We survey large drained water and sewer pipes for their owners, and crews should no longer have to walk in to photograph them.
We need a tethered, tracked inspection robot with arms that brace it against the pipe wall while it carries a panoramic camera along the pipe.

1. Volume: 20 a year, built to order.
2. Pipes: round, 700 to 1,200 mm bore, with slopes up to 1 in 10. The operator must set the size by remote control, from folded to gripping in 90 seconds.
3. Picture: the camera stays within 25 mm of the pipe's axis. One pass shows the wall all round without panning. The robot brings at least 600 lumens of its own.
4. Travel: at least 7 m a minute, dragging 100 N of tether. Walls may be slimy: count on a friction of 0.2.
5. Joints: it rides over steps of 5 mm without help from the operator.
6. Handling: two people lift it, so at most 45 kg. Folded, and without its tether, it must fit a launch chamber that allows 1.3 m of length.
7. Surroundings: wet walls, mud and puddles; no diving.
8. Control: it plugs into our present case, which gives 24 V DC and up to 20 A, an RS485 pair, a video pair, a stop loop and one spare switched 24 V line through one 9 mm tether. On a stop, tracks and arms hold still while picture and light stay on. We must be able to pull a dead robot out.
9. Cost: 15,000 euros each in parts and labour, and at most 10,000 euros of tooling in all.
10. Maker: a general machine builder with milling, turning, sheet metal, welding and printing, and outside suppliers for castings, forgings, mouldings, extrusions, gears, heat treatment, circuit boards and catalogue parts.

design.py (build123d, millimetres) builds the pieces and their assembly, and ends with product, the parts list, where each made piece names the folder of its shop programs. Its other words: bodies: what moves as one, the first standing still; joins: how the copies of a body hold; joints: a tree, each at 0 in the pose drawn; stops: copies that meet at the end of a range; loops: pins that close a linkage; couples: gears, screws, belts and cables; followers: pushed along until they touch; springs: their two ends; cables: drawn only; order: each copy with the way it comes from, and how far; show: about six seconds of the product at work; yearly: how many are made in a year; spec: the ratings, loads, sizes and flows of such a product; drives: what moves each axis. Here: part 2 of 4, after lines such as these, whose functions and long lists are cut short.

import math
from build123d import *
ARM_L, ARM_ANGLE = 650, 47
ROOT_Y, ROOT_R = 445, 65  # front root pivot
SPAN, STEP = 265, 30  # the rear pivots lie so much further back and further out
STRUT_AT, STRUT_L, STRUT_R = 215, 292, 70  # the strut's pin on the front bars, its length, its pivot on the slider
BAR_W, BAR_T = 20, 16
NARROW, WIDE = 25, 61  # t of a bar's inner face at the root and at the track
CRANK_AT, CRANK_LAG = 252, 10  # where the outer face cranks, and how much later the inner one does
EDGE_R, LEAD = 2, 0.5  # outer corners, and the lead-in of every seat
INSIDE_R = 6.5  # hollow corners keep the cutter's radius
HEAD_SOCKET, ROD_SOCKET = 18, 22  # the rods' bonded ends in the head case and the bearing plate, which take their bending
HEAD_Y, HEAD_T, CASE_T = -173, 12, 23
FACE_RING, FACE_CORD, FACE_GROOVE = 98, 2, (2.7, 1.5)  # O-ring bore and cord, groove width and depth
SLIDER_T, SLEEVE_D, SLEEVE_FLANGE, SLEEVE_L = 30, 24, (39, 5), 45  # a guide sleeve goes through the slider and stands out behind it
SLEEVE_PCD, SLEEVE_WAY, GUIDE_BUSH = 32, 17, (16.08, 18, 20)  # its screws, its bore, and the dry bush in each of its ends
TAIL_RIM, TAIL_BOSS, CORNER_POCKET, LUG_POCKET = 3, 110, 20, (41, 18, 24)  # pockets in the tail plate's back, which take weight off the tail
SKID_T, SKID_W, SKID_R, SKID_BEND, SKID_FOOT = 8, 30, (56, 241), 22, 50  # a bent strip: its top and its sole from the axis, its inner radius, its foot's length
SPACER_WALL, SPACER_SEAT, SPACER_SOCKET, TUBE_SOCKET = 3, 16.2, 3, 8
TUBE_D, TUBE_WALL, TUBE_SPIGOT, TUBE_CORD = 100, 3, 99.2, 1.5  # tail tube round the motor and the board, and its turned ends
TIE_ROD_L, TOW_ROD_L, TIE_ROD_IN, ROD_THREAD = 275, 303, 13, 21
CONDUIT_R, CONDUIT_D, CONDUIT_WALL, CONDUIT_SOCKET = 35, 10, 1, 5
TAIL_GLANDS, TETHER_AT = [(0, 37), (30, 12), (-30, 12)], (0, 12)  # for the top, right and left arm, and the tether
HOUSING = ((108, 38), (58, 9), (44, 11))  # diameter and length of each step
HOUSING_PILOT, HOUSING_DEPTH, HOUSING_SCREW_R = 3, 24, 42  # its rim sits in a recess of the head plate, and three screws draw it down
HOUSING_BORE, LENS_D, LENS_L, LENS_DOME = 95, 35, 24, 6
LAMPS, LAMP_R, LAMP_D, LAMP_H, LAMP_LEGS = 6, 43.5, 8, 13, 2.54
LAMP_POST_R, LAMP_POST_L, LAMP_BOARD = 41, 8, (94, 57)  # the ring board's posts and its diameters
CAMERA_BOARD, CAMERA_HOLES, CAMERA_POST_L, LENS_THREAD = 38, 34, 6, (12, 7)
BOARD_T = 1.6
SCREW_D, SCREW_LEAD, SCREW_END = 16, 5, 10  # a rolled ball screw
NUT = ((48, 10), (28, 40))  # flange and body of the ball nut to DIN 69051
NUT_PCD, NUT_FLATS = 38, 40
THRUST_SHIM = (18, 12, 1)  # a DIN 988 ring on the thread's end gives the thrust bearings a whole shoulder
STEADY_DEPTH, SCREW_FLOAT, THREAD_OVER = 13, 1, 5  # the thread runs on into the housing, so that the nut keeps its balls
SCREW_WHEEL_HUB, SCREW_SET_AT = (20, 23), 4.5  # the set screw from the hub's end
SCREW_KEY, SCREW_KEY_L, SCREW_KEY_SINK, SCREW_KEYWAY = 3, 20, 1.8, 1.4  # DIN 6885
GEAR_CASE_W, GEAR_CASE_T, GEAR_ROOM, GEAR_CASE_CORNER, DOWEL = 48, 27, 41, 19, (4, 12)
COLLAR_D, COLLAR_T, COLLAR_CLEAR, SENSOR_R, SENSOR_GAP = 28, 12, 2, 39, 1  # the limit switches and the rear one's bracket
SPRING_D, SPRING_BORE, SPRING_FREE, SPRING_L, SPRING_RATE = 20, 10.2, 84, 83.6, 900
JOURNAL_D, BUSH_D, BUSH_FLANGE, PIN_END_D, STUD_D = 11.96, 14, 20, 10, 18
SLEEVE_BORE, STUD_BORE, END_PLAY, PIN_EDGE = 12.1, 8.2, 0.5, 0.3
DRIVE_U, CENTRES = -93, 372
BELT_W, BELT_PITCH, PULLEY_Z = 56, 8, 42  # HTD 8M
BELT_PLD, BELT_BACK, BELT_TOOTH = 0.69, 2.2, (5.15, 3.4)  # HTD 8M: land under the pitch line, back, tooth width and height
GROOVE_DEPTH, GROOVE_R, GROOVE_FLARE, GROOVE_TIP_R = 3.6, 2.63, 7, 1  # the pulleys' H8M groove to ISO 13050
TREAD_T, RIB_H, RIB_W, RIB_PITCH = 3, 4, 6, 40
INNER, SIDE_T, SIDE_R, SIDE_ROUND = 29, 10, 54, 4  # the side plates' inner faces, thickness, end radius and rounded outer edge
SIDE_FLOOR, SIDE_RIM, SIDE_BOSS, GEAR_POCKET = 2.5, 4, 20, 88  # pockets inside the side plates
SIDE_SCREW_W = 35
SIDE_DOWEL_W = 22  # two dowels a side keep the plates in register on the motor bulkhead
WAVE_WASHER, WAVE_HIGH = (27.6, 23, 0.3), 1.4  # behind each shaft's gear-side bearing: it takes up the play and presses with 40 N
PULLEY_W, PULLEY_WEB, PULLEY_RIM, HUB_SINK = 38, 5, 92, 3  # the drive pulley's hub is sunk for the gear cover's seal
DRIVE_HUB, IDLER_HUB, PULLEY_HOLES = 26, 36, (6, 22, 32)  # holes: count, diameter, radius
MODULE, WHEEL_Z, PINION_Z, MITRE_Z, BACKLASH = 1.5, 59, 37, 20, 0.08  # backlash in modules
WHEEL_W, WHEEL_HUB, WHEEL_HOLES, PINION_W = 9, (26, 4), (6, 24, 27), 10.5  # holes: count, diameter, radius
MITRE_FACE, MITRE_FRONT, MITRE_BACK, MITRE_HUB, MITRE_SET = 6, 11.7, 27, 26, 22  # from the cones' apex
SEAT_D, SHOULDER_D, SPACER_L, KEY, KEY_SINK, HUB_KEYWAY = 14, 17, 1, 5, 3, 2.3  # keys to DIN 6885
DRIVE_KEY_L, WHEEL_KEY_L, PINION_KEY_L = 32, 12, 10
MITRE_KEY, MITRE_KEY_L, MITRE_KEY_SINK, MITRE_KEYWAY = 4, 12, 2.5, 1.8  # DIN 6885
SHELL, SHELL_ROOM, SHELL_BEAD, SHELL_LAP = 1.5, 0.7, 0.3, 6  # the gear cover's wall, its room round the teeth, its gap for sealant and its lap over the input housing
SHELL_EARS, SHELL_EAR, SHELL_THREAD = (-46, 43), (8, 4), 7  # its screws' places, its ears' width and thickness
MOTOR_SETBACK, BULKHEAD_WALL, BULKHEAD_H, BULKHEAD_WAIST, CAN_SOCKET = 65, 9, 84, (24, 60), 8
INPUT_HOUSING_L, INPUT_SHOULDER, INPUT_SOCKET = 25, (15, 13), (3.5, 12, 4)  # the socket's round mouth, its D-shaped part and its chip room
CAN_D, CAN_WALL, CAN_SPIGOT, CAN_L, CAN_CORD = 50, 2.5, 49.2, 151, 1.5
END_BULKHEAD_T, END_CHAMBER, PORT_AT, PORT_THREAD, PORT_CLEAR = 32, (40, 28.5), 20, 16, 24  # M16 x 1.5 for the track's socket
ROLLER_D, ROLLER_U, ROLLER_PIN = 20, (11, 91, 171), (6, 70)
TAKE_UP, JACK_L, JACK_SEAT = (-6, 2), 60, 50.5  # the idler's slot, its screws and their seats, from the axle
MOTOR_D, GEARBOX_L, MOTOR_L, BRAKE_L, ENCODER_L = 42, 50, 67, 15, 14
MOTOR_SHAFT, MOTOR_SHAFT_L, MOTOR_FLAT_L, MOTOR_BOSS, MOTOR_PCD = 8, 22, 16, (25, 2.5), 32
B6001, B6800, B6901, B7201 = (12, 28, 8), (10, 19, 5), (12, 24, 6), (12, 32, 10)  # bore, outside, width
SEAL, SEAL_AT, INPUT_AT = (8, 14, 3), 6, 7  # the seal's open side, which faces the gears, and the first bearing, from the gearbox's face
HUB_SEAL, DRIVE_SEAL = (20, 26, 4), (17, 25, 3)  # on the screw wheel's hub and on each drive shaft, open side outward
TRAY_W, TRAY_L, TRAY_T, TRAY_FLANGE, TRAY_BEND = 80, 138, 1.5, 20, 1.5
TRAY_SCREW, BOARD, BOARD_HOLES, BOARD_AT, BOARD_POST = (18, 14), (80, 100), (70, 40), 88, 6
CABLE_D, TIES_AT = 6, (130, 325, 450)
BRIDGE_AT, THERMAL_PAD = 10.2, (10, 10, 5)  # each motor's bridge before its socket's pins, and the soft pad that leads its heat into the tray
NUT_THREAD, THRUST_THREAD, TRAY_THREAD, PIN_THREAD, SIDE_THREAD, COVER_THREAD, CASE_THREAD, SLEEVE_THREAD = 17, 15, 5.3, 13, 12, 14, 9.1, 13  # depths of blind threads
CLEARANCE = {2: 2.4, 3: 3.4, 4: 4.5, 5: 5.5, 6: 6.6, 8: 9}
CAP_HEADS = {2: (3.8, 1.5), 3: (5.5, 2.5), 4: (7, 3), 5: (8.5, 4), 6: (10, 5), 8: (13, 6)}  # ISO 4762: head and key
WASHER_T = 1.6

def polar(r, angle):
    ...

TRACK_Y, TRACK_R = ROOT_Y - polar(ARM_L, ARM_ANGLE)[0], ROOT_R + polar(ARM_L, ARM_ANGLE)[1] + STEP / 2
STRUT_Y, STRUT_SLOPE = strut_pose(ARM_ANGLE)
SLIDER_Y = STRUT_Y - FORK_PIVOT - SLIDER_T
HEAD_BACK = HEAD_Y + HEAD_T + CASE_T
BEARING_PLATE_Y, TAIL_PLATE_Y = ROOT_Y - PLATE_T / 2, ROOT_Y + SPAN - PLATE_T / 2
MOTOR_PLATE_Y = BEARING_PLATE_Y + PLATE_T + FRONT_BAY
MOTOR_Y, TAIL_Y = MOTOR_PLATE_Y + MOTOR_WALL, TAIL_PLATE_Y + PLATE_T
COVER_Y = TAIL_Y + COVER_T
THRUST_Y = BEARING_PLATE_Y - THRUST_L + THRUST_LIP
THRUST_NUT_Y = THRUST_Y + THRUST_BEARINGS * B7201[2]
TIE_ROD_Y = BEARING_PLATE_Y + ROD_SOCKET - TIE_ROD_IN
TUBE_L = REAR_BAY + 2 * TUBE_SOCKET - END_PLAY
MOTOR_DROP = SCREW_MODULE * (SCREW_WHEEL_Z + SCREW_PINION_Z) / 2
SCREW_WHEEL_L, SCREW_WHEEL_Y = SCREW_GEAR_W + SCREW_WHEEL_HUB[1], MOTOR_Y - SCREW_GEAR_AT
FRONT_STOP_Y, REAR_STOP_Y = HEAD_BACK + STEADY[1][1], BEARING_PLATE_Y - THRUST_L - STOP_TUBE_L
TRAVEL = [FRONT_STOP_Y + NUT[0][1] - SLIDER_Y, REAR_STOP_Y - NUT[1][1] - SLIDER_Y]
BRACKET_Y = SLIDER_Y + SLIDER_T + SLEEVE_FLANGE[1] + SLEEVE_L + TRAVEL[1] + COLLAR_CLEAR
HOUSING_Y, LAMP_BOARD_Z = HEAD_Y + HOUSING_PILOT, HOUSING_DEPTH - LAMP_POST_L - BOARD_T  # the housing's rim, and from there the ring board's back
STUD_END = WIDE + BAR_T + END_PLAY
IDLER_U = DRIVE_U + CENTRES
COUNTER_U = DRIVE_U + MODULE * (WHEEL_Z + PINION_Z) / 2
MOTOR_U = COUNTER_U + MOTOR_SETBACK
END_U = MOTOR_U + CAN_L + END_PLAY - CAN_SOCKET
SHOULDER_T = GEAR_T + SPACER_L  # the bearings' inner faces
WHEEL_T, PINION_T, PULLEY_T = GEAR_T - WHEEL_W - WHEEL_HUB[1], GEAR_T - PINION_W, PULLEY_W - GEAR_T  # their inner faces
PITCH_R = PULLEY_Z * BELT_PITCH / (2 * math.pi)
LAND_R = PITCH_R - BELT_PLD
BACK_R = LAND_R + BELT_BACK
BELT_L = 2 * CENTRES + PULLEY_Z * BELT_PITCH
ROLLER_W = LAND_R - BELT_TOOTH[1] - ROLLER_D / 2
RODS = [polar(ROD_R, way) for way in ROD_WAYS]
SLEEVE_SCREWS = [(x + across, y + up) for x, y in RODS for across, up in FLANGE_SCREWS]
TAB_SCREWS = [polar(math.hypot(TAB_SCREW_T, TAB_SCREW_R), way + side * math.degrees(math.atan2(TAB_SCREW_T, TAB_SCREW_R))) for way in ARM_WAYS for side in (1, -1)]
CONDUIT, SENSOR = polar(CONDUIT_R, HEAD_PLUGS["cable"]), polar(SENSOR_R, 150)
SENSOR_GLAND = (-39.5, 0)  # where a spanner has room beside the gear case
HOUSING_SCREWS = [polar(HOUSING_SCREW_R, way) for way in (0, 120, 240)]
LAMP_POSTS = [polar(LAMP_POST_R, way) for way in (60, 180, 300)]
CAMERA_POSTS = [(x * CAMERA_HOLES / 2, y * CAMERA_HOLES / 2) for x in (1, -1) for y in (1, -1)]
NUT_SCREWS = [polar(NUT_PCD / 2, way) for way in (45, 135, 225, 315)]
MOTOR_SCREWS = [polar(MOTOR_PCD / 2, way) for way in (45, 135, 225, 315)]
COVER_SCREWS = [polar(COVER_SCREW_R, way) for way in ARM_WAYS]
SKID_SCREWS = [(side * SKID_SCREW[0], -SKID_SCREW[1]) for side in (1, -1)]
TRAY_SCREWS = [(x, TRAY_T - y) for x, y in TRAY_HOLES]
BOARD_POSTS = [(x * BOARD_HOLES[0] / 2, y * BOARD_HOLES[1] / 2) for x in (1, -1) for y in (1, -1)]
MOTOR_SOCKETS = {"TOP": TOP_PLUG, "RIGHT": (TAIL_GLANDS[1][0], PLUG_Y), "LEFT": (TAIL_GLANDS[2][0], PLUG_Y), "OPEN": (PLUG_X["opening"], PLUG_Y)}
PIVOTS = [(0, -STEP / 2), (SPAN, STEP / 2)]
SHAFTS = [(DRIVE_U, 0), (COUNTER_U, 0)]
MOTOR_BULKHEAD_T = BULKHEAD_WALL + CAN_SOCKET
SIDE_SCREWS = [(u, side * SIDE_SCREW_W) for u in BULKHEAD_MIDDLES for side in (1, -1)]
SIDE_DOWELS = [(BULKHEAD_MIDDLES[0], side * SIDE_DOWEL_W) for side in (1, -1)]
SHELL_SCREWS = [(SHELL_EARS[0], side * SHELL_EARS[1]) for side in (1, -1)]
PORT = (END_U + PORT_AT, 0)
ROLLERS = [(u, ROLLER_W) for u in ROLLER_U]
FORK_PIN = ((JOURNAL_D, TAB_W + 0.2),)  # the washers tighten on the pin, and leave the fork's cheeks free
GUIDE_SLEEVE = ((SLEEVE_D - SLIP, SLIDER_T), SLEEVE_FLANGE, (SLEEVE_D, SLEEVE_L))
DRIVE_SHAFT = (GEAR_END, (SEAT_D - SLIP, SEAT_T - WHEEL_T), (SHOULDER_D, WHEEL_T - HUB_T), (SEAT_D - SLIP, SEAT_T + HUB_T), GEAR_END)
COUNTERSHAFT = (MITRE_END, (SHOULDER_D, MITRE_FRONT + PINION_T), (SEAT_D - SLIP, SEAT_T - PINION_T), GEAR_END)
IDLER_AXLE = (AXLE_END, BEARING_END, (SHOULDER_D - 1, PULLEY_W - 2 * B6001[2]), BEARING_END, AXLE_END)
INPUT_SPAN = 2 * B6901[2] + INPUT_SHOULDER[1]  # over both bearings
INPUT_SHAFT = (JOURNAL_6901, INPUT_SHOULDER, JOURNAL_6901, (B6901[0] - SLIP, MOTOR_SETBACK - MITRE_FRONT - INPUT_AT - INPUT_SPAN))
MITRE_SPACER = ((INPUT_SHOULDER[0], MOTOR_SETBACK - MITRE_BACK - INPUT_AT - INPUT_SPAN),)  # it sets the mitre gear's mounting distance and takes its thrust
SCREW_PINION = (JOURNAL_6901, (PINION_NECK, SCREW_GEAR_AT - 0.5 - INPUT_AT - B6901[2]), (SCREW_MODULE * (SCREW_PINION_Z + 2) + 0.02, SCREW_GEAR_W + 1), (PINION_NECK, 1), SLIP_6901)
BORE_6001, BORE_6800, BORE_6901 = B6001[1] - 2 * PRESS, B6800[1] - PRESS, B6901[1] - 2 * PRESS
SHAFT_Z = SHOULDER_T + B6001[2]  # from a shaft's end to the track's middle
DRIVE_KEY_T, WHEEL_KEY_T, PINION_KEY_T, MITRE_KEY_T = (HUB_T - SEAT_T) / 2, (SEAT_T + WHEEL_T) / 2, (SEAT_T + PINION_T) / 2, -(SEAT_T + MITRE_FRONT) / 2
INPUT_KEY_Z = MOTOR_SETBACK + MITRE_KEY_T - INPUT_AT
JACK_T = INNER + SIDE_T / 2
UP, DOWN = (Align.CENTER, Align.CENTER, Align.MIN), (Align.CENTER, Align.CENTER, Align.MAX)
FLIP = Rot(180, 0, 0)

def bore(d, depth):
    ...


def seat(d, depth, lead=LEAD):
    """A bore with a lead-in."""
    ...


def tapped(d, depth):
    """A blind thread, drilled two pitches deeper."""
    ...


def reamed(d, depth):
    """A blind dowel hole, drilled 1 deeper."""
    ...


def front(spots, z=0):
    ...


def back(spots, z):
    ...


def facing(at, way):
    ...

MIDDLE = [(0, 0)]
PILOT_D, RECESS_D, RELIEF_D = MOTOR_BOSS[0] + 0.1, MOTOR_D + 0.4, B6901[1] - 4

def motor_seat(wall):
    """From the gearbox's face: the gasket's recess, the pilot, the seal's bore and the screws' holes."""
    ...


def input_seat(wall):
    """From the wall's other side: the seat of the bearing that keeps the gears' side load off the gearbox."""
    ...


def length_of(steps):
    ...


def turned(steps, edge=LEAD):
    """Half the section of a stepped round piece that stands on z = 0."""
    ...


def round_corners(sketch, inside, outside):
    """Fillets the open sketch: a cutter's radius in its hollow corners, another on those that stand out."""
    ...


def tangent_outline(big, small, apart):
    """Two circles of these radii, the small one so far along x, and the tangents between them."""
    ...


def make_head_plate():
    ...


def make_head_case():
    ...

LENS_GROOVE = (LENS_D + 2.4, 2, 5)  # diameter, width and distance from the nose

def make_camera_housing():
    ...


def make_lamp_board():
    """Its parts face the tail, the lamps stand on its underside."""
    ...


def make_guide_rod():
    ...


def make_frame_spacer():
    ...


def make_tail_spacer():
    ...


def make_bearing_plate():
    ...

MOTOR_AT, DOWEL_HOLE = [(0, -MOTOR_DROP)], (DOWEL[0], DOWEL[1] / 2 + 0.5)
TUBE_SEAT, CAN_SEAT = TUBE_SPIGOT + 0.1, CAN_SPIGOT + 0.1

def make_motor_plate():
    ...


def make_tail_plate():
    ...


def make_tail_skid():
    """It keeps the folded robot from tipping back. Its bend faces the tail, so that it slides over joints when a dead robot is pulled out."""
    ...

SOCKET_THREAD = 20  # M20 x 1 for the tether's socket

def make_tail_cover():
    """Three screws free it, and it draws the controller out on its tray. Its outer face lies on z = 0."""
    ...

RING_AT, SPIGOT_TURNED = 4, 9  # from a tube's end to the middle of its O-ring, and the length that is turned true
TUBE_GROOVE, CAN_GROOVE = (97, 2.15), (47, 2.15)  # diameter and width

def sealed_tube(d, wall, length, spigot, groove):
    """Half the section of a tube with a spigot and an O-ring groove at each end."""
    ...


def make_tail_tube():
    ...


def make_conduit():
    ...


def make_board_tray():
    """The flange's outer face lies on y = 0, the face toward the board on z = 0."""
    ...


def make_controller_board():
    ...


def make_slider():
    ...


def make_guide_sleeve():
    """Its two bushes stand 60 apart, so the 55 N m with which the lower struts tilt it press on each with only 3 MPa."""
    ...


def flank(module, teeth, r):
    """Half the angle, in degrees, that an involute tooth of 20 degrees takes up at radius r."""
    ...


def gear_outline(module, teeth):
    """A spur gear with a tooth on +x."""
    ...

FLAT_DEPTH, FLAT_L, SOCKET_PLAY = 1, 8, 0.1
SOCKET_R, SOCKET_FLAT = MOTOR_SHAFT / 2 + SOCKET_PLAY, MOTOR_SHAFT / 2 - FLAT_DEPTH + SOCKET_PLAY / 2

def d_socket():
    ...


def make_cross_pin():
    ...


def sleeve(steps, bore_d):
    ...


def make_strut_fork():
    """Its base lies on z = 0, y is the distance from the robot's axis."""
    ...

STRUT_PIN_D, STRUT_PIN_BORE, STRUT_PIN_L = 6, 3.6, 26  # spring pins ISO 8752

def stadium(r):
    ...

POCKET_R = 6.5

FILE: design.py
def side_pockets(gears):
    """Three pockets that leave a rim, a seat for each bulkhead, a rail for the rollers and a boss round each hole. On the gears' side the first lies inside their cover."""
    first, last = MOTOR_U - BULKHEAD_WALL - 1, END_U + END_BULKHEAD_T + 5
    low = (Align.MIN, Align.MIN)
    with BuildSketch() as nose:
        add(stadium(SIDE_R - SIDE_RIM))
        with Locations((first, -SIDE_R)):
            Rectangle(2 * CENTRES, 2 * SIDE_R, align=low, mode=Mode.SUBTRACT)
        with Locations((DRIVE_U, 0)):
            Circle(SIDE_BOSS, mode=Mode.SUBTRACT)
        with Locations((DRIVE_U, -SIDE_RIM / 2)):
            Rectangle(CENTRES, SIDE_RIM, align=low, mode=Mode.SUBTRACT)
        with Locations((COUNTER_U - SIDE_BOSS, -SIDE_BOSS - 7)):
            Rectangle(CENTRES, 2 * SIDE_BOSS + 7, align=low, mode=Mode.SUBTRACT)
        with Locations((ROLLER_U[0] - ROLLER_PIN[0] - 1, ROLLER_W - ROLLER_PIN[0])):
            Rectangle(CENTRES, SIDE_R, align=low, mode=Mode.SUBTRACT)
        round_corners(nose, POCKET_R, POCKET_R)
    with BuildSketch() as ring:
        with Locations((DRIVE_U, 0)):
            Circle(GEAR_POCKET / 2)
            Circle(SIDE_BOSS, mode=Mode.SUBTRACT)
    with BuildSketch() as middle:
        with Locations((first + MOTOR_BULKHEAD_T + 2, SIDE_RIM - SIDE_R)):
            RectangleRounded(END_U - first - MOTOR_BULKHEAD_T - 3, ROLLER_W - ROLLER_PIN[0] + SIDE_R - SIDE_RIM, POCKET_R, align=low)
    with BuildSketch() as tail:
        add(stadium(SIDE_R - SIDE_RIM))
        with Locations((last, -SIDE_R)):
            Rectangle(2 * CENTRES, 2 * SIDE_R, align=(Align.MAX, Align.MIN), mode=Mode.SUBTRACT)
        with Locations((SPAN - 10, -10)):
            Rectangle(CENTRES, STEP / 2 + 20, align=low, mode=Mode.SUBTRACT)
        round_corners(tail, POCKET_R, POCKET_R)
    return [ring.sketch if gears else nose.sketch, middle.sketch, tail.sketch]


def axle_slot():
    with BuildSketch() as slot:
        with Locations((IDLER_U + sum(TAKE_UP) / 2, 0)):
            SlotCenterToCenter(TAKE_UP[1] - TAKE_UP[0], B6001[0])
    return slot.sketch


ROLLER_SOCKET, BEARING_SEAT = ROLLER_PIN[1] / 2 + END_PLAY - INNER, SHAFT_Z - INNER


def side_plate(gears):
    """The inner face lies on z = 0, the plate under it."""
    with BuildPart() as plate:
        extrude(stadium(SIDE_R), -SIDE_T)
        fillet(plate.edges().group_by(Axis.Z)[0], SIDE_ROUND)
        with Locations((IDLER_U + JACK_SEAT, 0)):  # a flat on the rear end seats the take-up screw
            Box(SIDE_R, SIDE_R, SIDE_T, align=(Align.MIN, Align.CENTER, Align.MAX), mode=Mode.SUBTRACT)
        for pocket in side_pockets(gears):
            extrude(pocket, SIDE_FLOOR - SIDE_T, mode=Mode.SUBTRACT)
        extrude(axle_slot(), -SIDE_T, mode=Mode.SUBTRACT)
        with front(SHAFTS):
            seat(B6001[1], BEARING_SEAT + WAVE_HIGH * gears)  # H7: the plate lifts off its bearings when the belt is changed
            bore(B6001[1] - 4, BEARING_SEAT + LEAD)  # clears the inner ring
        with front(ROLLERS):
            bore(ROLLER_PIN[0] + 0.1, ROLLER_SOCKET)
        with front(SIDE_DOWELS):
            reamed(*DOWEL_HOLE)
        for spots, d in ((PIVOTS, 8), (SIDE_SCREWS, CLEARANCE[6])):
            with front(spots):
                bore(d, SIDE_T)
        if gears:
            with front(SHELL_SCREWS):
                tapped(3, SHELL_THREAD)
        else:
            with front([PORT]):
                bore(PORT_CLEAR, SIDE_T)
        with Locations(facing((IDLER_U + JACK_SEAT, 0, -SIDE_T / 2), (1, 0, 0))):
            bore(CLEARANCE[5], JACK_SEAT)
    return plate.part


def make_cable_side_plate():
    return side_plate(gears=False)


def make_gear_side_plate():
    with BuildPart() as plate:
        add(mirror(side_plate(gears=True), Plane.XY, mode=Mode.PRIVATE))
    return plate.part


def bulkhead_outline():
    with BuildSketch() as outline:
        Rectangle(2 * INNER, BULKHEAD_H)
        Rectangle(BULKHEAD_WAIST[0], BULKHEAD_H, mode=Mode.SUBTRACT)
        Rectangle(2 * INNER, BULKHEAD_WAIST[1])
        round_corners(outline, INSIDE_R, EDGE_R)
    return outline.sketch


def bulkhead_sides(thickness, w=SIDE_SCREW_W):
    """Two places on each of the faces that meet the side plates."""
    return [facing((x * INNER, y * w, -thickness / 2), (x, 0, 0)) for x in (1, -1) for y in (1, -1)]


def make_motor_bulkhead():
    """The socket for the can opens on z = 0; x lies across the track."""
    with BuildPart() as block:
        extrude(bulkhead_outline(), -MOTOR_BULKHEAD_T)
        seat(CAN_SEAT, CAN_SOCKET)
        with front(MIDDLE, -CAN_SOCKET):
            motor_seat(BULKHEAD_WALL)
        with back(MIDDLE, -MOTOR_BULKHEAD_T):
            input_seat(BULKHEAD_WALL)
        with Locations(*bulkhead_sides(MOTOR_BULKHEAD_T)):
            tapped(6, SIDE_THREAD)
        with Locations(*bulkhead_sides(MOTOR_BULKHEAD_T, SIDE_DOWEL_W)):
            seat(*DOWEL_HOLE, PIN_EDGE)
    return block.part


INPUT_BORE_L = INPUT_AT + INPUT_SPAN - BULKHEAD_WALL + 0.1
BROACH_PILOT = MOTOR_SHAFT - 2 * FLAT_DEPTH


def make_input_housing():
    """It stands on the bulkhead, centred by the first bearing and held by the motor's screws."""
    with BuildPart() as housing:
        revolve(turned(((MOTOR_D, INPUT_HOUSING_L),)), Axis.Z)
        with back(MIDDLE, 0):
            seat(B6901[1], INPUT_BORE_L)
            bore(RELIEF_D, INPUT_HOUSING_L)
        with back(MOTOR_SCREWS, 0):
            bore(CLEARANCE[4], INPUT_HOUSING_L)
    return housing.part


def make_input_shaft():
    """It carries the mitre gear in two bearings of its own; the motor's shaft floats in its D-shaped socket and brings only torque."""
    with BuildPart() as shaft:
        revolve(turned(INPUT_SHAFT), Axis.Z)
        with back(MIDDLE, 0):
            seat(2 * SOCKET_R, INPUT_SOCKET[0])
            bore(BROACH_PILOT, sum(INPUT_SOCKET))
        with front(MIDDLE, INPUT_SOCKET[0]):
            Cone(SOCKET_R, 0, SOCKET_R * math.tan(math.radians(20)), align=UP, mode=Mode.SUBTRACT)  # leads the flat in
        extrude(d_socket(), sum(INPUT_SOCKET[:2]), mode=Mode.SUBTRACT)
        extrude(mitre_keyseat(INPUT_KEY_Z, B6901[0]) * key_outline(MITRE_KEY_L, MITRE_KEY), MITRE_KEY, mode=Mode.SUBTRACT)
    return shaft.part


def make_mitre_spacer():
    return sleeve(MITRE_SPACER, SLEEVE_BORE)


def gear_hull(room):
    """Round the spur pair, so far from the tips of its teeth."""
    return Pos(DRIVE_U, 0) * tangent_outline(*[MODULE * (teeth / 2 + 1) + room for teeth in (WHEEL_Z, PINION_Z)], COUNTER_U - DRIVE_U)


SHELL_FLOOR, SHELL_HUB_T = PINION_T - 1, WHEEL_T - SHELL_ROOM  # the gear cover's floor under the teeth and under the wheel's hub
DRIVE_SEAL_T = SHELL_HUB_T - SHELL - DRIVE_SEAL[2]


def make_gear_cover():
    """It shuts a track's gears in with their grease: a tray over the spur pair, a barrel round the countershaft and a neck over the input housing."""
    barrel, neck, boss = MODULE * (MITRE_Z + math.sqrt(2)) + 2 * SHELL_ROOM, MOTOR_D + SHELL_BEAD, WHEEL_HUB[0] + 2 * SHELL_ROOM
    neck_l = MOTOR_SETBACK - BULKHEAD_WALL - INPUT_HOUSING_L + SHELL_LAP
    mouth = facing((COUNTER_U + neck_l, 0, 0), (1, 0, 0))
    with BuildPart() as cover:
        extrude(Pos(0, 0, INNER) * gear_hull(SHELL_ROOM + SHELL), SHELL_FLOOR - SHELL - INNER)
        with BuildSketch(Plane.XY.offset(INNER)):
            with Locations((SHELL_EARS[0], 0)):
                SlotCenterToCenter(2 * SHELL_EARS[1], SHELL_EAR[0], rotation=90)
        extrude(amount=-SHELL_EAR[1])
        with front(SHAFTS[:1], SHELL_FLOOR):
            Cylinder(boss / 2 + SHELL, SHELL_FLOOR - DRIVE_SEAL_T, align=DOWN)
        with front(SHAFTS[1:], SHELL_FLOOR):
            Cylinder(barrel / 2 + SHELL, SHELL_FLOOR + INNER - SHELL_BEAD, align=DOWN)
        with Locations(mouth):
            Cylinder(neck / 2 + SHELL, neck_l + SHELL, align=DOWN)
            seat(neck, neck_l)
        extrude(Pos(0, 0, INNER) * gear_hull(SHELL_ROOM), SHELL_FLOOR - INNER, mode=Mode.SUBTRACT)
        with front(SHAFTS[1:], INNER):
            bore(barrel, 2 * INNER)
        with front(SHAFTS[:1], INNER):
            bore(boss, INNER - SHELL_HUB_T)
            bore(SHOULDER_D + 2, INNER)
        with back(SHAFTS[:1], DRIVE_SEAL_T):
            bore(*DRIVE_SEAL[1:])
        with front(SHELL_SCREWS, INNER):
            bore(CLEARANCE[3], SHELL_EAR[1])
    return cover.part


def make_end_bulkhead():
    with BuildPart() as block:
        extrude(bulkhead_outline(), -END_BULKHEAD_T)
        seat(CAN_SEAT, CAN_SOCKET)
        bore(*END_CHAMBER)
        with Locations(*bulkhead_sides(END_BULKHEAD_T)):
            tapped(6, SIDE_THREAD)
        with Locations(facing((-INNER, 0, -PORT_AT), (-1, 0, 0))):
            bore(PORT_THREAD, INNER)
    return block.part


def make_motor_can():
    with BuildPart() as can:
        revolve(sealed_tube(CAN_D, CAN_WALL, CAN_L, CAN_SPIGOT, CAN_GROOVE), Axis.Z)
    return can.part


GROOVE_AT = LAND_R - GROOVE_DEPTH + GROOVE_R
GROOVES = [polar(GROOVE_AT, 90 + 360 * i / PULLEY_Z) for i in range(PULLEY_Z)]
WEB_HOLES = [polar(PULLEY_HOLES[2], 30 + 360 * i / PULLEY_HOLES[0]) for i in range(PULLEY_HOLES[0])]


def pulley_pocket(hub):
    with BuildSketch() as pocket:
        Circle(PULLEY_RIM / 2)
        Circle(hub / 2, mode=Mode.SUBTRACT)
    return pocket.sketch


def pulley_outline():
    """Each groove has a round bottom, flanks that flare, and rounded tips."""
    (across, down), (out, spread) = polar(GROOVE_R, GROOVE_FLARE), polar(GROOVE_DEPTH, GROOVE_FLARE)
    with BuildSketch() as outline:
        Circle(LAND_R)
        with PolarLocations(GROOVE_AT, PULLEY_Z, 90):
            Circle(GROOVE_R, mode=Mode.SUBTRACT)
            Polygon((-down, -across), (out - down, -across - spread), (out - down, across + spread), (-down, across), align=None, mode=Mode.SUBTRACT)
        fillet([max(side.vertices(), key=lambda v: math.hypot(v.X, v.Y)) for side in outline.edges().filter_by(GeomType.LINE)], GROOVE_TIP_R)
    return outline.sketch


def pulley_blank(hub):
    with BuildPart() as pulley:
        extrude(pulley_outline(), PULLEY_W)
        with front(WEB_HOLES, PULLEY_W):
            bore(PULLEY_HOLES[1], PULLEY_W)
        extrude(pulley_pocket(hub), PULLEY_W - PULLEY_WEB, mode=Mode.SUBTRACT)
    return pulley.part


def keyed_bore(length, d=SEAT_D, key=KEY, depth=HUB_KEYWAY, mouth=0):
    """The bore of a hub that stands on z = 0, with its keyway on +x."""
    with back(MIDDLE, mouth):
        seat(d, length)
    Box(d / 2 + depth, key, length, align=(Align.MIN, Align.CENTER, Align.MIN), mode=Mode.SUBTRACT)


def make_drive_pulley():
    with BuildPart() as pulley:
        add(pulley_blank(DRIVE_HUB))
        with back(MIDDLE, 0):
            bore(DRIVE_HUB, HUB_SINK)
        keyed_bore(PULLEY_W, mouth=HUB_SINK)
    return pulley.part


def make_idler_pulley():
    with BuildPart() as pulley:
        add(pulley_blank(IDLER_HUB))
        with Locations(Pos(0, 0, PULLEY_W), FLIP):
            seat(BORE_6001, B6001[2])
            bore(B6001[1] - 4, PULLEY_W)
    return pulley.part


def make_track_wheel():
    with BuildPart() as wheel:
        extrude(gear_outline(MODULE, WHEEL_Z), WHEEL_W)
        Cylinder(WHEEL_HUB[0] / 2, WHEEL_W + WHEEL_HUB[1], align=UP)
        keyed_bore(WHEEL_W + WHEEL_HUB[1])
        with PolarLocations(WHEEL_HOLES[2], WHEEL_HOLES[0], 30):
            Cylinder(WHEEL_HOLES[1] / 2, WHEEL_W, align=UP, mode=Mode.SUBTRACT)
    return wheel.part


def make_track_pinion():
    with BuildPart() as pinion:
        extrude(gear_outline(MODULE, PINION_Z), PINION_W)
        keyed_bore(PINION_W)
    return pinion.part


def key_outline(length, key=KEY):
    with BuildSketch() as outline:
        SlotOverall(length, key)
    return outline.sketch


def keyseat(z, r=SEAT_D / 2 - KEY_SINK):
    """The floor of a keyway on the +x side of a shaft."""
    return Plane((r, 0, z), x_dir=(0, 0, 1), z_dir=(1, 0, 0))


def mitre_keyseat(z, d=B6001[0]):
    return keyseat(z, d / 2 - MITRE_KEY_SINK)


def make_drive_shaft():
    with BuildPart() as shaft:
        revolve(turned(DRIVE_SHAFT), Axis.Z)
        for t, length in ((DRIVE_KEY_T, DRIVE_KEY_L), (WHEEL_KEY_T, WHEEL_KEY_L)):
            extrude(keyseat(SHAFT_Z - t) * key_outline(length), KEY, mode=Mode.SUBTRACT)
    return shaft.part


def make_countershaft():
    with BuildPart() as shaft:
        revolve(turned(COUNTERSHAFT), Axis.Z)
        extrude(keyseat(SHAFT_Z + PINION_KEY_T) * key_outline(PINION_KEY_L), KEY, mode=Mode.SUBTRACT)
        extrude(mitre_keyseat(SHAFT_Z + MITRE_KEY_T) * key_outline(MITRE_KEY_L, MITRE_KEY), MITRE_KEY, mode=Mode.SUBTRACT)
    return shaft.part


def make_idler_axle():
    with BuildPart() as axle:
        revolve(turned(IDLER_AXLE), Axis.Z)
        with Locations(*[facing((B6001[0] / 2, 0, length_of(IDLER_AXLE) / 2 + side * JACK_T), (1, 0, 0)) for side in (1, -1)]):
            bore(5, B6001[0])
    return axle.part


ROLLER, ROLLER_BORE = ((ROLLER_D, BELT_W),), ROLLER_PIN[0] + 0.2


def make_shaft_spacer():
    return make_ring(SHOULDER_D, B6001[0] + 0.2, SPACER_L)


def make_roller():
    return sleeve(ROLLER, ROLLER_BORE)


def round_the_loop(s, r):
    """The place s along the belt from the top of the drive pulley, r from the pulleys' centre line, with y outward."""
    half, turn = divmod(s % BELT_L, BELT_L / 2)
    place = Pos(min(turn, CENTRES) - CENTRES / 2, 0) * Rot(0, 0, -math.degrees(max(turn - CENTRES, 0) / PITCH_R)) * Pos(0, r)
    return Pos(DRIVE_U + CENTRES / 2, 0) * Rot(0, 0, 180 * half) * place


def make_tread():
    with BuildPart() as tread:
        with BuildSketch():
            add(stadium(BACK_R + TREAD_T))
            with Locations(*[round_the_loop(s, BACK_R + TREAD_T - 1) for s in range(RIB_PITCH // 4, BELT_L, RIB_PITCH)]):
                Trapezoid(RIB_W + 1, RIB_H + 1, 76, align=(Align.CENTER, Align.MIN))
            add(stadium(BACK_R), mode=Mode.SUBTRACT)
        extrude(amount=BELT_W / 2, both=True)
    return tread.part


# Bought pieces, drawn simply
def make_belt():
    width, high = BELT_TOOTH
    tooth = [(-width / 2, 0), (-0.46 * width, -0.55 * high), (-0.22 * width, -high + 0.15), (0.22 * width, -high + 0.15), (0.46 * width, -0.55 * high), (width / 2, 0)]
    inside = [(round_the_loop(s, LAND_R + 0.08) * Pos(x, y)).position for s in range(0, BELT_L, BELT_PITCH) for x, y in tooth]
    with BuildPart() as belt:
        extrude(Face(stadium(BACK_R).wire(), [Wire.make_polygon(inside)]), BELT_W / 2, both=True)
    return belt.part


def make_mitre_gear(bore_d, tapped_hub=False):
    """The pitch cone's apex is the origin, the hub points down; a tooth, the keyway and the set screw over it lie on +x."""
    pitch, virtual = MODULE * MITRE_Z / 2, MITRE_Z * math.sqrt(2)
    cone = pitch * math.sqrt(2)
    toe = 1 - MITRE_FACE / cone
    heel = lambda h: (pitch + h / math.sqrt(2), -pitch + h / math.sqrt(2))  # h above the pitch circle, on the back cone
    heights = [MODULE * h for h in (-1.25, -0.7, -0.3, 0.1, 0.55, 1)]
    spots = [(*polar(heel(h)[0], 360 * i / MITRE_Z + side * flank(MODULE, virtual, cone + h) * cone / pitch), heel(h)[1]) for i in range(MITRE_Z) for side in (-1, 1) for h in heights[::-side]]
    (root_r, root_z), (tip_r, tip_z) = heel(heights[0]), heel(heights[-1] + 1)
    with BuildPart() as gear:
        loft([Face(Wire.make_polygon([(x * level / z, y * level / z, level) for x, y, z in spots])) for level in (root_z, tip_z * toe - 1e-3)], ruled=True)
        with BuildSketch(Plane.XZ):
            Polygon((0, root_z), (root_r, root_z), (tip_r, tip_z), (tip_r * toe, tip_z * toe), (root_r * toe - 0.3, -MITRE_FRONT), (0, -MITRE_FRONT), align=None)
        revolve(axis=Axis.Z, mode=Mode.INTERSECT)
        with front(MIDDLE, root_z):
            Cylinder(MITRE_HUB / 2, MITRE_BACK + root_z, align=DOWN)
        bore(bore_d, MITRE_BACK)
        Box(bore_d / 2 + MITRE_KEYWAY, MITRE_KEY, MITRE_BACK, align=(Align.MIN, Align.CENTER, Align.MAX), mode=Mode.SUBTRACT)
        if tapped_hub:
            with Locations(facing((MITRE_HUB / 2, 0, -MITRE_SET), (1, 0, 0))):
                bore(5, MITRE_HUB / 2)
    return gear.part


def make_ring(outside, inside, length, down=False):
    with BuildPart() as ring:
        Cylinder(outside / 2, length, align=DOWN if down else UP)
        Cylinder(inside / 2, 2 * length, mode=Mode.SUBTRACT)
    return ring.part


def make_strut_spring():
    return make_ring(SPRING_D, SPRING_BORE, SPRING_L)


def make_thermal_pad():
    with BuildPart() as pad:
        Box(*THERMAL_PAD, align=UP)
    return pad.part


def make_inner_ring(size):
    return make_ring(size[0] + 0.32 * (size[1] - size[0]), size[0], size[2])


def make_outer_ring(size):
    return make_ring(size[1], size[0] + 0.32 * (size[1] - size[0]) + 0.2, size[2])


def make_bush(length):
    """The flange's underside lies on z = 0."""
    with BuildPart() as bush:
        Cylinder(BUSH_FLANGE / 2, 1, align=UP)
        Cylinder(BUSH_D / 2, length - 1, align=DOWN)
        Cylinder(6, 2 * length, mode=Mode.SUBTRACT)
    return bush.part


def make_wave_washer():
    """Three waves at their working height, the lower crests on z = 0."""
    wave = (WAVE_HIGH - WAVE_WASHER[2]) / 2
    rims = [Edge.make_spline([(*polar(d / 2, a), wave + polar(wave, 3 * a)[0]) for a in range(0, 360, 10)], periodic=True) for d in WAVE_WASHER[1::-1]]
    with BuildPart() as washer:
        extrude(Face.make_surface_from_curves(*rims), WAVE_WASHER[2], dir=(0, 0, 1))
    return washer.part


def make_o_ring(inside, cord):
    with BuildPart() as ring:
        Torus((inside + cord) / 2, cord / 2)
    return ring.part


def make_shaft_seal(size):
    """Its back lies on z = 0; the open side, on which water presses the lip shut, faces up."""
    r, outside, width = size[0] / 2, size[1] / 2, size[2]
    with BuildPart() as seal:
        with BuildSketch(Plane.XZ):
            Polygon((r + 0.6, 0), (outside, 0), (outside, width), (outside - 0.8, width), (outside - 0.8, 0.9), (r + 1.2, 0.9), (r + 1.2, width), (r + 0.6, width), (r, 0.7 * width), align=None)
        revolve(axis=Axis.Z)
    return seal.part


def hex_socket(across, depth, z):
    with BuildSketch(Plane.XY.offset(z)) as socket:
        RegularPolygon(across / 2, 6, major_radius=False)
    extrude(socket.sketch, -depth, mode=Mode.SUBTRACT)


def shank(d, length):
    with BuildSketch(Plane.XZ) as section:
        Polygon((0, 0), (0, -length), (0.38 * d, -length), (d / 2, 0.12 * d - length), (d / 2, 0), align=None)
    revolve(section.sketch, Axis.Z)


def make_cap_screw(d, length):
    head, key = CAP_HEADS[d]
    with BuildPart() as screw:
        Cylinder(head / 2, d, align=UP)
        chamfer(screw.faces().sort_by(Axis.Z)[-1].edges(), d / 10)
        shank(d, length)
        hex_socket(key, 0.55 * d, d)
    return screw.part


def make_button_screw(length):
    with BuildPart() as screw:
        with BuildSketch(Plane.XZ):
            Polygon((0, 0), (3.8, 0), (3.8, 0.4), (3.1, 1.4), (1.7, 2.2), (0, 2.2), align=None)
        revolve(axis=Axis.Z)
        shank(4, length)
        hex_socket(2.5, 1.4, 2.2)
    return screw.part


SET_SCREW_L = 6


def make_set_screw():
    with BuildPart() as screw:
        shank(5, SET_SCREW_L)
        hex_socket(2.5, 2.3, 0)
    return screw.part


def make_rod(d, length):
    with BuildPart() as rod:
        revolve(turned(((d, length),), 0.6), Axis.Z)
    return rod.part


def make_tie_rod(length):
    with BuildPart() as rod:
        shank(8, length)
    return rod.part


def hexagon(across, z, high):
    with BuildSketch(Plane.XY.offset(z)) as outline:
        RegularPolygon(across / 2, 6, major_radius=False)
    extrude(outline.sketch, high)


def make_nut(d, across, high, collar=0):
    edge = 0.077 * across
    with BuildPart() as nut:
        hexagon(across, 0, high)
        revolve(turned(((across + 2 * edge + 0.1, high),), edge), Axis.Z, mode=Mode.INTERSECT)
        if collar:
            Cylinder(0.46 * across, collar, align=UP)
        Cylinder(d / 2, 4 * high, mode=Mode.SUBTRACT)
    return nut.part


def make_tow_ring():
    """DIN 582 M8."""
    with BuildPart() as ring:
        Cylinder(10, 8.5, align=UP)
        with Locations(Pos(0, 0, 20) * Rot(90, 0, 0)):
            Torus(14, 4)
        with back(MIDDLE, 0):
            bore(8, 12)
    return ring.part


def make_standoff(d, across, length, stud, depth):
    with BuildPart() as post:
        hexagon(across, 0, length)
        Cylinder(d / 2, stud, align=DOWN)
        with front(MIDDLE, length):
            bore(d, depth)
    return post.part


def make_key(length, side=KEY):
    with BuildPart() as key:
        extrude(key_outline(length, side), side)
    return key.part


GLAND_H = 19


def make_gland():
    with BuildPart() as gland:
        hexagon(14, 0, 4.6)
        hexagon(14, 5.6, 6.6)
        Cylinder(6, 6, align=DOWN)
        with BuildSketch(Plane.XZ):
            Polygon((0, 0), (5.8, 0), (5.8, 12), (6.7, 12), (6.7, 15), (4.5, GLAND_H), (0, GLAND_H), align=None)
        revolve(axis=Axis.Z)
        Cylinder(3.25, 2 * GLAND_H, mode=Mode.SUBTRACT)
    return gland.part


def make_gearbox():
    """The front face lies on z = 0, the shaft points up."""
    with BuildPart() as box:
        Cylinder(MOTOR_D / 2, GEARBOX_L, align=DOWN)
        chamfer(box.edges(), 0.4)
        Cylinder(MOTOR_BOSS[0] / 2, MOTOR_BOSS[1], align=UP)
        with front(MOTOR_SCREWS):
            bore(4, 8)
        Cylinder(MOTOR_SHAFT / 2 + 0.1, 16, mode=Mode.SUBTRACT)
    return box.part


MOTOR_PLUG = (0, -8, -GEARBOX_L - MOTOR_L - BRAKE_L - ENCODER_L - 4.5)


def make_motor():
    with BuildPart() as motor:
        with front(MIDDLE, -GEARBOX_L):
            Cylinder(MOTOR_D / 2 - 0.1, MOTOR_L + BRAKE_L, align=DOWN)
            Cylinder(0.45 * MOTOR_D, MOTOR_L + BRAKE_L + ENCODER_L, align=DOWN)
        with Locations(MOTOR_PLUG):
            Box(12, 5, 5, align=UP)  # keyed eight-way plug
    return motor.part


def make_motor_shaft():
    with BuildPart() as shaft:
        with front(MIDDLE, -8):
            Cylinder(MOTOR_SHAFT / 2, MOTOR_SHAFT_L + 8, align=UP)
        chamfer(shaft.edges().group_by(Axis.Z)[-1], 0.4)
        with Locations((MOTOR_SHAFT - FLAT_DEPTH, 0, MOTOR_SHAFT_L)):
            Box(MOTOR_SHAFT, MOTOR_SHAFT, MOTOR_FLAT_L, align=DOWN, mode=Mode.SUBTRACT)
    return shaft.part


SCREW_Y = FRONT_STOP_Y - STEADY_DEPTH
SHIM_Y, HUB_Y = THRUST_Y - THRUST_SHIM[2], SCREW_WHEEL_Y - SCREW_WHEEL_L  # the shoulders for the thrust bearings and for the wheel
THREAD_L, LOCK_THREAD = SHIM_Y - FRONT_STOP_Y + THREAD_OVER, HUB_Y - THRUST_NUT_Y
SCREW_STEPS = ((SCREW_END, B6800[2] + SCREW_FLOAT), (12.5, STEADY_DEPTH - THREAD_OVER - B6800[2] - SCREW_FLOAT), (SCREW_D, THREAD_L), (B7201[0], HUB_Y - SHIM_Y),
               (SCREW_END, MOTOR_PLATE_Y + B6800[2] - HUB_Y))
SCREW_KEYSEAT = keyseat(SCREW_WHEEL_Y - 0.5 - SCREW_KEY_L / 2 - SCREW_Y, SCREW_END / 2 - SCREW_KEY_SINK)


def make_lead_screw():
    """Its ball track, whose root of 13 clears every turned end, is drawn plain"""
    with BuildPart() as screw:
        revolve(turned(SCREW_STEPS), Axis.Z)
        extrude(SCREW_KEYSEAT * key_outline(SCREW_KEY_L, SCREW_KEY), SCREW_KEY, mode=Mode.SUBTRACT)
        with Locations((FLAT_DEPTH - SCREW_END, 0, HUB_Y + SCREW_SET_AT - SCREW_Y)):
            Box(SCREW_END, SCREW_END, FLAT_L, mode=Mode.SUBTRACT)
    return screw.part


def make_lead_nut():
    """The flange seats on z = 0."""
    with BuildPart() as nut:
        Cylinder(NUT[0][0] / 2, NUT[0][1], align=UP)
        Box(NUT[0][0], NUT_FLATS, NUT[0][1], align=UP, mode=Mode.INTERSECT)
        Cylinder(NUT[1][0] / 2, NUT[1][1], align=DOWN)
        with front(MIDDLE, NUT[0][1]):
            bore(SCREW_D, length_of(NUT))
        with front(NUT_SCREWS, NUT[0][1]):
            bore(CLEARANCE[5], NUT[0][1])
    return nut.part


def make_limit_switch(length):
    """An M8 x 1 inductive switch that senses at z = 0."""
    with BuildPart() as switch:
        shank(8, length)
    return switch.part


def make_lens():
    """The barrel ends on z = 0, under the dome."""
    with BuildPart() as lens:
        with BuildSketch(Plane.XZ):
            with BuildLine():
                Polyline((0, LENS_DOME), (0, -LENS_L), (LENS_D / 2, -LENS_L), (LENS_D / 2, 0), (LENS_D / 2 - 1, 0))
                TangentArc((0, LENS_DOME), (LENS_D / 2 - 1, 0), tangent=(1, 0))
            make_face()
        revolve(axis=Axis.Z)
        with front(MIDDLE, -LENS_L):
            Cylinder(LENS_THREAD[0] / 2, LENS_THREAD[1], align=DOWN)
    return lens.part


CAMERA_Z = HOUSING_DEPTH - CAMERA_POST_L - length_of(HOUSING)  # the sensor board's face, from the nose
CAMERA_PLUG = (0, -10, CAMERA_Z - BOARD_T - 5)


def make_camera():
    with BuildPart() as camera:
        with front(MIDDLE, CAMERA_Z):
            Box(CAMERA_BOARD, CAMERA_BOARD, BOARD_T, align=DOWN)
            Box(17, 17, 4, align=UP)  # lens holder
            Cylinder(7.5, -LENS_L - CAMERA_Z, align=UP)  # M12 x 0.5 mount
        with front(MIDDLE, -LENS_L):
            bore(LENS_THREAD[0], LENS_THREAD[1] + 2)
        with front([CAMERA_PLUG[:2]], CAMERA_Z - BOARD_T):
            Box(12, 5, 5, align=DOWN)  # keyed socket
        with front(CAMERA_POSTS, CAMERA_Z):
            bore(CLEARANCE[2], BOARD_T)
    return camera.part

def make_lamp():
    with BuildPart() as lamp:
        Cylinder(LAMP_D / 2, LAMP_H, align=UP)
        fillet(lamp.faces().sort_by(Axis.Z)[-1].edges(), LAMP_D / 2 - 0.1)
        Cylinder(LAMP_D / 2 + 0.5, 2, align=UP)
        with GridLocations(1, LAMP_LEGS, 1, 2):
            Cylinder(0.4, HOUSING[0][1] - LAMP_BOARD_Z + 1.5, align=DOWN)
    return lamp.part


SOCKET_IN, SOCKET_NOSE, PLUG = 10, ((26, 4), (21, 12)), ((26, 18), (21, 22), (14, 14))


def make_tether_socket():
    with BuildPart() as socket:
        revolve(turned(SOCKET_NOSE), Axis.Z)
        Cylinder(SOCKET_THREAD / 2, SOCKET_IN, align=DOWN)
    return socket.part


def make_tether_plug():
    with BuildPart() as plug:
        revolve(turned(PLUG, 1), Axis.Z)
        with back(MIDDLE, 0):
            bore(SOCKET_NOSE[1][0], SOCKET_NOSE[1][1] - 1)
    return plug.part


PORT_NUT, PORT_NOSE, PORT_IN = (18, 3), (12, 8), 9  # an M12 connector to IEC 61076-2-113: hexagon, nose and thread
ELBOW_NUT, ELBOW_D, ELBOW_H, ELBOW_L, ELBOW_TURN = (15, 14), 14, 24.5, 32, -45  # its angled plug points along the rear bar


def make_track_socket():
    with BuildPart() as socket:
        hexagon(PORT_NUT[0], 0, PORT_NUT[1])
        Cylinder(PORT_NOSE[0] / 2, PORT_NUT[1] + PORT_NOSE[1], align=UP)
        Cylinder(PORT_THREAD / 2, PORT_IN, align=DOWN)
    return socket.part


def make_track_plug():
    """The coupling nut stands on z = 0, the cable leaves along x."""
    with BuildPart() as plug:
        revolve(turned((ELBOW_NUT, (ELBOW_D, ELBOW_H - ELBOW_NUT[1] + ELBOW_D / 2)), 1), Axis.Z)
        with Locations(facing((0, 0, ELBOW_H), (1, 0, 0))):
            Cone(ELBOW_D / 2 - 1, CABLE_D / 2 + 1.5, ELBOW_L, align=UP)
        with back(MIDDLE, 0):
            bore(PORT_NOSE[0], PORT_NOSE[1] - 1)
    return plug.part


CABLE_Y = (BAR_W + CABLE_D) / 2  # a cable that lies on a bar


def make_cable_tie():
    """Round a bar and the cable on its front."""
    loop = lambda t: [(-BAR_W / 2 - t, -BAR_T / 2 - t), (BAR_W / 2 + t / 2, -BAR_T / 2 - t), (BAR_W / 2 + CABLE_D + t, -3), (BAR_W / 2 + CABLE_D + t, 3), (BAR_W / 2 + t / 2, BAR_T / 2 + t), (-BAR_W / 2 - t, BAR_T / 2 + t)]
    with BuildPart() as tie:
        with BuildSketch(Plane.YZ):
            Polygon(*loop(1.2), align=None)
            Polygon(*loop(0), align=None, mode=Mode.SUBTRACT)
        extrude(amount=1.8, both=True)
        with Locations((0, -BAR_W / 2 - 2.5, 0)):
            Box(6, 4.4, 6)
    return tie.part


# Where things stand. On a flat floor the robot rests nose down on the heads of its four lowest pivot screws.
TILT = math.atan(STEP / 2 / SPAN)
HEAD_RIM = CAP_HEADS[8][0] / 2 - 0.8
AXIS_Z = (math.cos(TILT) * (polar(STUD_END + WASHER_T + 8, 30)[0] + (TRACK_R - STEP / 2) / 2) - math.sin(TILT) * TRACK_Y
          + HEAD_RIM * math.hypot(math.sin(TILT), math.cos(TILT) / 2))
ROBOT = Pos(0, 0, AXIS_Z) * Rot(math.degrees(TILT), 0, 0)
ARMS = [ROBOT * Rot(0, 120 * k, 0) for k in range(3)]


def fore(y, spot=(0, 0), on=ROBOT):
    """On the body at y, with z toward the head."""
    return on * Pos(spot[0], y, spot[1]) * Rot(90, 0, 0)


def aft(y, spot=(0, 0), on=ROBOT):
    """On the body at y, with z toward the tail."""
    return fore(y, spot, on) * Rot(0, 180, 0)


def in_arms(y, r, slope=0):
    """The same place in the plane of each arm, with z across the arm."""
    return [arm * Pos(0, y, r) * Plane.YZ.location * Rot(0, 0, slope) for arm in ARMS]


def each(frames, *places):
    return [frame * place for frame in frames for place in places]


def both(z, turn=Location()):
    """On either side of an arm's plane, facing out."""
    return [side * Pos(0, 0, z) * turn for side in (Location(), FLIP)]


def set_screw(r, z):
    """A set screw whose tip bears r from the axis, on +x."""
    return Pos(r + SET_SCREW_L, 0, z) * Rot(0, 90, 0)


def copies(piece, places):
    return [place * piece for place in places]


FRONT_ARMS, REAR_ARMS = in_arms(ROOT_Y, ROOT_R, 180 - ARM_ANGLE), in_arms(ROOT_Y + SPAN, ROOT_R + STEP, 180 - ARM_ANGLE)
STRUTS, TRACKS = in_arms(STRUT_Y, STRUT_R, STRUT_SLOPE), in_arms(TRACK_Y, TRACK_R)
STRUT_PINS, STRUT_EYES = each(FRONT_ARMS, Pos(STRUT_AT, 0)), each(STRUTS, Pos(STRUT_L, 0) * Rot(0, 0, 180))
DRIVES, COUNTERS, IDLERS = (each(TRACKS, Pos(u, 0)) for u in (DRIVE_U, COUNTER_U, IDLER_U))
MOTORS = each(TRACKS, Pos(MOTOR_U, 0) * Rot(0, -90, 0))
TRACK_MOTORS, MOTOR_SHAFTS = each(MOTORS, Rot(0, 0, 90)), each(MOTORS, Rot(0, 0, 180 / MITRE_Z))
MOTOR_MITRES = each(MOTOR_SHAFTS, Pos(0, 0, MOTOR_SETBACK))
CANS = each(MOTORS, FLIP)
END_BULKHEADS = each(TRACKS, Pos(END_U, 0) * Rot(0, -90, 0))
TRACK_SOCKETS = each(TRACKS, Pos(*PORT, -INNER) * Rot(0, 0, ELBOW_TURN) * FLIP)
TRACK_PLUGS = each(TRACK_SOCKETS, Pos(0, 0, PORT_NUT[1] + 1))
SLEEVES = [aft(SLIDER_Y, spot) for spot in RODS]
STUDS = each(each(TRACKS, *[Pos(*spot) for spot in PIVOTS]), *both(0))
CAMERA, SCREW = fore(HOUSING_Y), aft(SCREW_Y) * Rot(0, 0, -90)
NOSE = CAMERA * Pos(0, 0, length_of(HOUSING))
SCREW_MOTOR = fore(MOTOR_Y, (0, -MOTOR_DROP)) * Rot(0, 0, -90)
WHEEL_ON_SCREW = fore(SCREW_WHEEL_Y) * Rot(0, 0, -90)
INPUTS, PINION_ON_MOTOR = each(MOTOR_SHAFTS, Pos(0, 0, INPUT_AT)), SCREW_MOTOR * Pos(0, 0, INPUT_AT)
BRACKET = fore(BRACKET_Y, RODS[1]) * Rot(0, 0, 150)
FRONT_SWITCH, REAR_SWITCH = aft(SLIDER_Y + TRAVEL[0] - SENSOR_GAP, SENSOR), fore(SLIDER_Y + SLIDER_T + TRAVEL[1] + SENSOR_GAP, SENSOR)
TRAY = ROBOT * Pos(0, TAIL_Y, TRAY_T) * FLIP
CONTROLLER = ROBOT * Pos(0, TAIL_Y - BOARD_AT, BOARD_POST)
HOUSING_FLOOR = CAMERA * Pos(0, 0, HOUSING_DEPTH) * FLIP
LAMP_RING = HOUSING_FLOOR * Pos(0, 0, LAMP_POST_L)
TIES = [Pos(s, 0, -BAR_T / 2 - (NARROW if s < CRANK_AT else WIDE)) for s in TIES_AT]
PIN_ENDS = both(NARROW + BAR_T)

if __name__ == "__main__":
    bush, washer, pin_screw, cross_pin = make_bush(12), make_ring(18, 6.4, WASHER_T), make_cap_screw(6, 12), make_cross_pin()
    gearbox, motor, motor_shaft, grub, gland = make_gearbox(), make_motor(), make_motor_shaft(), make_set_screw(), make_gland()
    dowel = make_rod(*DOWEL)
    inner, outer, strut_pin, small_screw = make_inner_ring(B6001), make_outer_ring(B6001), make_ring(STRUT_PIN_D, STRUT_PIN_BORE, STRUT_PIN_L), make_cap_screw(3, 6)
    shaft_bearings = each(DRIVES + COUNTERS, *both(SHOULDER_T))
    idler_bearings = each(IDLERS, *both(PULLEY_W / 2 - B6001[2]))
    input_bearings = each(INPUTS, Location(), Pos(0, 0, INPUT_SPAN - B6901[2])) + each([PINION_ON_MOTOR], Location(), Pos(0, 0, length_of(SCREW_PINION[:-1])))
    steady_bearings = [aft(SCREW_Y), aft(MOTOR_PLATE_Y)]
    pin_ends = each(FRONT_ARMS + REAR_ARMS + STRUT_PINS, *PIN_ENDS) + each(STRUTS, *both(length_of(FORK_PIN) / 2))
    assembly = Compound(children=[
        fore(BEARING_PLATE_Y) * make_bearing_plate(),  # Bearing plate-1
        fore(MOTOR_PLATE_Y) * make_motor_plate(),  # Motor plate-1
        fore(TAIL_PLATE_Y) * make_tail_plate(),  # Tail plate-1
        *copies(make_guide_rod(), [aft(HEAD_BACK - HEAD_SOCKET, spot) for spot in RODS]),  # Guide rod
        *copies(make_frame_spacer(), [fore(MOTOR_PLATE_Y + SPACER_SOCKET, spot) for spot in RODS]),  # Frame spacer
        *copies(make_tail_spacer(), [fore(TAIL_PLATE_Y + SPACER_SOCKET, spot) for spot in RODS]),  # Tail spacer
        *copies(make_tie_rod(TIE_ROD_L), [aft(TIE_ROD_Y + TIE_ROD_L, spot) for spot in RODS[:2]]),  # Tie rod
        aft(TIE_ROD_Y + TOW_ROD_L, RODS[2]) * make_tie_rod(TOW_ROD_L),  # Tow rod-1
        *copies(make_nut(8, 13, 6.8, 9.2), [aft(TAIL_Y - CORNER_POCKET, spot) for spot in RODS[:2]]),  # Tie nut
        fore(TAIL_Y) * make_tail_skid(),  # Tail skid-1
        *copies(make_cap_screw(5, 20), [aft(TAIL_Y + SKID_T, spot) for spot in SKID_SCREWS]),  # Skid screw
        aft(TAIL_Y + SKID_T, RODS[2]) * make_tow_ring(),  # Tow ring-1
        fore(TAIL_PLATE_Y + TUBE_SOCKET) * make_tail_tube(),  # Tail tube-1
        *copies(make_o_ring(TUBE_GROOVE[0], TUBE_CORD), [fore(TAIL_PLATE_Y + TUBE_SOCKET - y) for y in (RING_AT, TUBE_L - RING_AT)]),  # Tube O-ring
        fore(MOTOR_PLATE_Y + CONDUIT_SOCKET, CONDUIT) * make_conduit(),  # Conduit-1
        aft(COVER_Y) * make_tail_cover(),  # Tail cover-1
        aft(TAIL_Y - FACE_GROOVE[1] + FACE_CORD / 2) * make_o_ring(FACE_RING, FACE_CORD),  # Cover O-ring-1
        *copies(make_cap_screw(5, 20), [aft(COVER_Y, spot) for spot in COVER_SCREWS]),  # Cover screw
        TRAY * make_board_tray(),  # Board tray-1
        *copies(small_screw, [fore(TAIL_Y - TRAY_T, spot) for spot in TRAY_SCREWS]),  # Tray screw
        *copies(make_ring(4.2, 3, BOARD_POST), [CONTROLLER * Pos(*spot, -BOARD_POST) for spot in BOARD_POSTS]),  # Board post
        *copies(make_thermal_pad(), [CONTROLLER * Pos(x, y - BRIDGE_AT, TRAY_T - BOARD_POST) for x, y in MOTOR_SOCKETS.values()]),  # Thermal pad
        CONTROLLER * make_controller_board(),  # Controller board-1
        *copies(small_screw, [CONTROLLER * Pos(*spot, BOARD_T) for spot in BOARD_POSTS]),  # Board screw
        *copies(gland, [aft(COVER_Y, spot) for spot in TAIL_GLANDS] + [fore(MOTOR_PLATE_Y, SENSOR_GLAND)]),  # Body gland
        aft(COVER_Y, TETHER_AT) * make_tether_socket(),  # Tether socket-1
        aft(COVER_Y + SOCKET_NOSE[0][1] + 1, TETHER_AT) * make_tether_plug(),  # Tether plug-1
        fore(HEAD_Y) * make_head_plate(),  # Head plate-1
        fore(HEAD_Y + HEAD_T) * make_head_case(),  # Head case-1
        *copies(make_o_ring(FACE_RING, FACE_CORD), [fore(y + FACE_GROOVE[1] - FACE_CORD / 2) for y in (HOUSING_Y, HEAD_Y + HEAD_T)]),  # Head O-ring
        *copies(make_cap_screw(8, 35), [fore(HEAD_Y, spot) for spot in RODS]),  # Rod screw
        *copies(make_cap_screw(6, 25), [fore(HEAD_Y, spot) for spot in TAB_SCREWS]),  # Head screw
        CAMERA * make_camera_housing(),  # Camera housing-1
        NOSE * make_lens(),  # Fisheye lens-1
        NOSE * make_camera(),  # Camera-1
        NOSE * Pos(0, 0, -LENS_GROOVE[2] - LENS_GROOVE[1] / 2) * make_o_ring(LENS_D, 1.5),  # Lens O-ring-1
        *copies(make_standoff(2, 4, CAMERA_POST_L, 3, 4), [HOUSING_FLOOR * Pos(*spot) for spot in CAMERA_POSTS]),  # Camera post
        *copies(make_cap_screw(2, 5), [HOUSING_FLOOR * Pos(*spot, CAMERA_POST_L + BOARD_T) for spot in CAMERA_POSTS]),  # Camera screw
        LAMP_RING * make_lamp_board(),  # Lamp board-1
        *copies(make_lamp(), [CAMERA * Rot(0, 0, 30 + 360 * i / LAMPS) * Pos(LAMP_R, 0, HOUSING[0][1]) for i in range(LAMPS)]),  # Lamp
        *copies(make_standoff(3, 5.5, LAMP_POST_L, 4, 6), [HOUSING_FLOOR * Pos(*spot) for spot in LAMP_POSTS]),  # Lamp post
        *copies(small_screw, [LAMP_RING * Pos(*spot, BOARD_T) for spot in LAMP_POSTS]),  # Lamp screw
        *copies(make_cap_screw(4, 40), [aft(HEAD_Y + HEAD_T, spot) for spot in HOUSING_SCREWS]),  # Housing screw
        fore(SLIDER_Y) * make_slider(),  # Slider-1
        *copies(make_guide_sleeve(), SLEEVES),  # Guide sleeve
        *copies(make_ring(GUIDE_BUSH[1], GUIDE_BUSH[0], GUIDE_BUSH[2]), each(SLEEVES, Location(), Pos(0, 0, length_of(GUIDE_SLEEVE) - GUIDE_BUSH[2]))),  # Guide bush
        *copies(make_cap_screw(4, 16), [aft(SLIDER_Y + SLIDER_T + SLEEVE_FLANGE[1], spot) for spot in SLEEVE_SCREWS]),  # Sleeve screw
        *copies(make_strut_fork(), [aft(SLIDER_Y + SLIDER_T, on=arm) for arm in ARMS]),  # Strut fork
        *copies(make_cap_screw(6, 40), [fore(SLIDER_Y, spot) for spot in TAB_SCREWS]),  # Fork screw
        SCREW * make_lead_screw(),  # Lead screw-1
        fore(SLIDER_Y) * make_lead_nut(),  # Lead nut-1
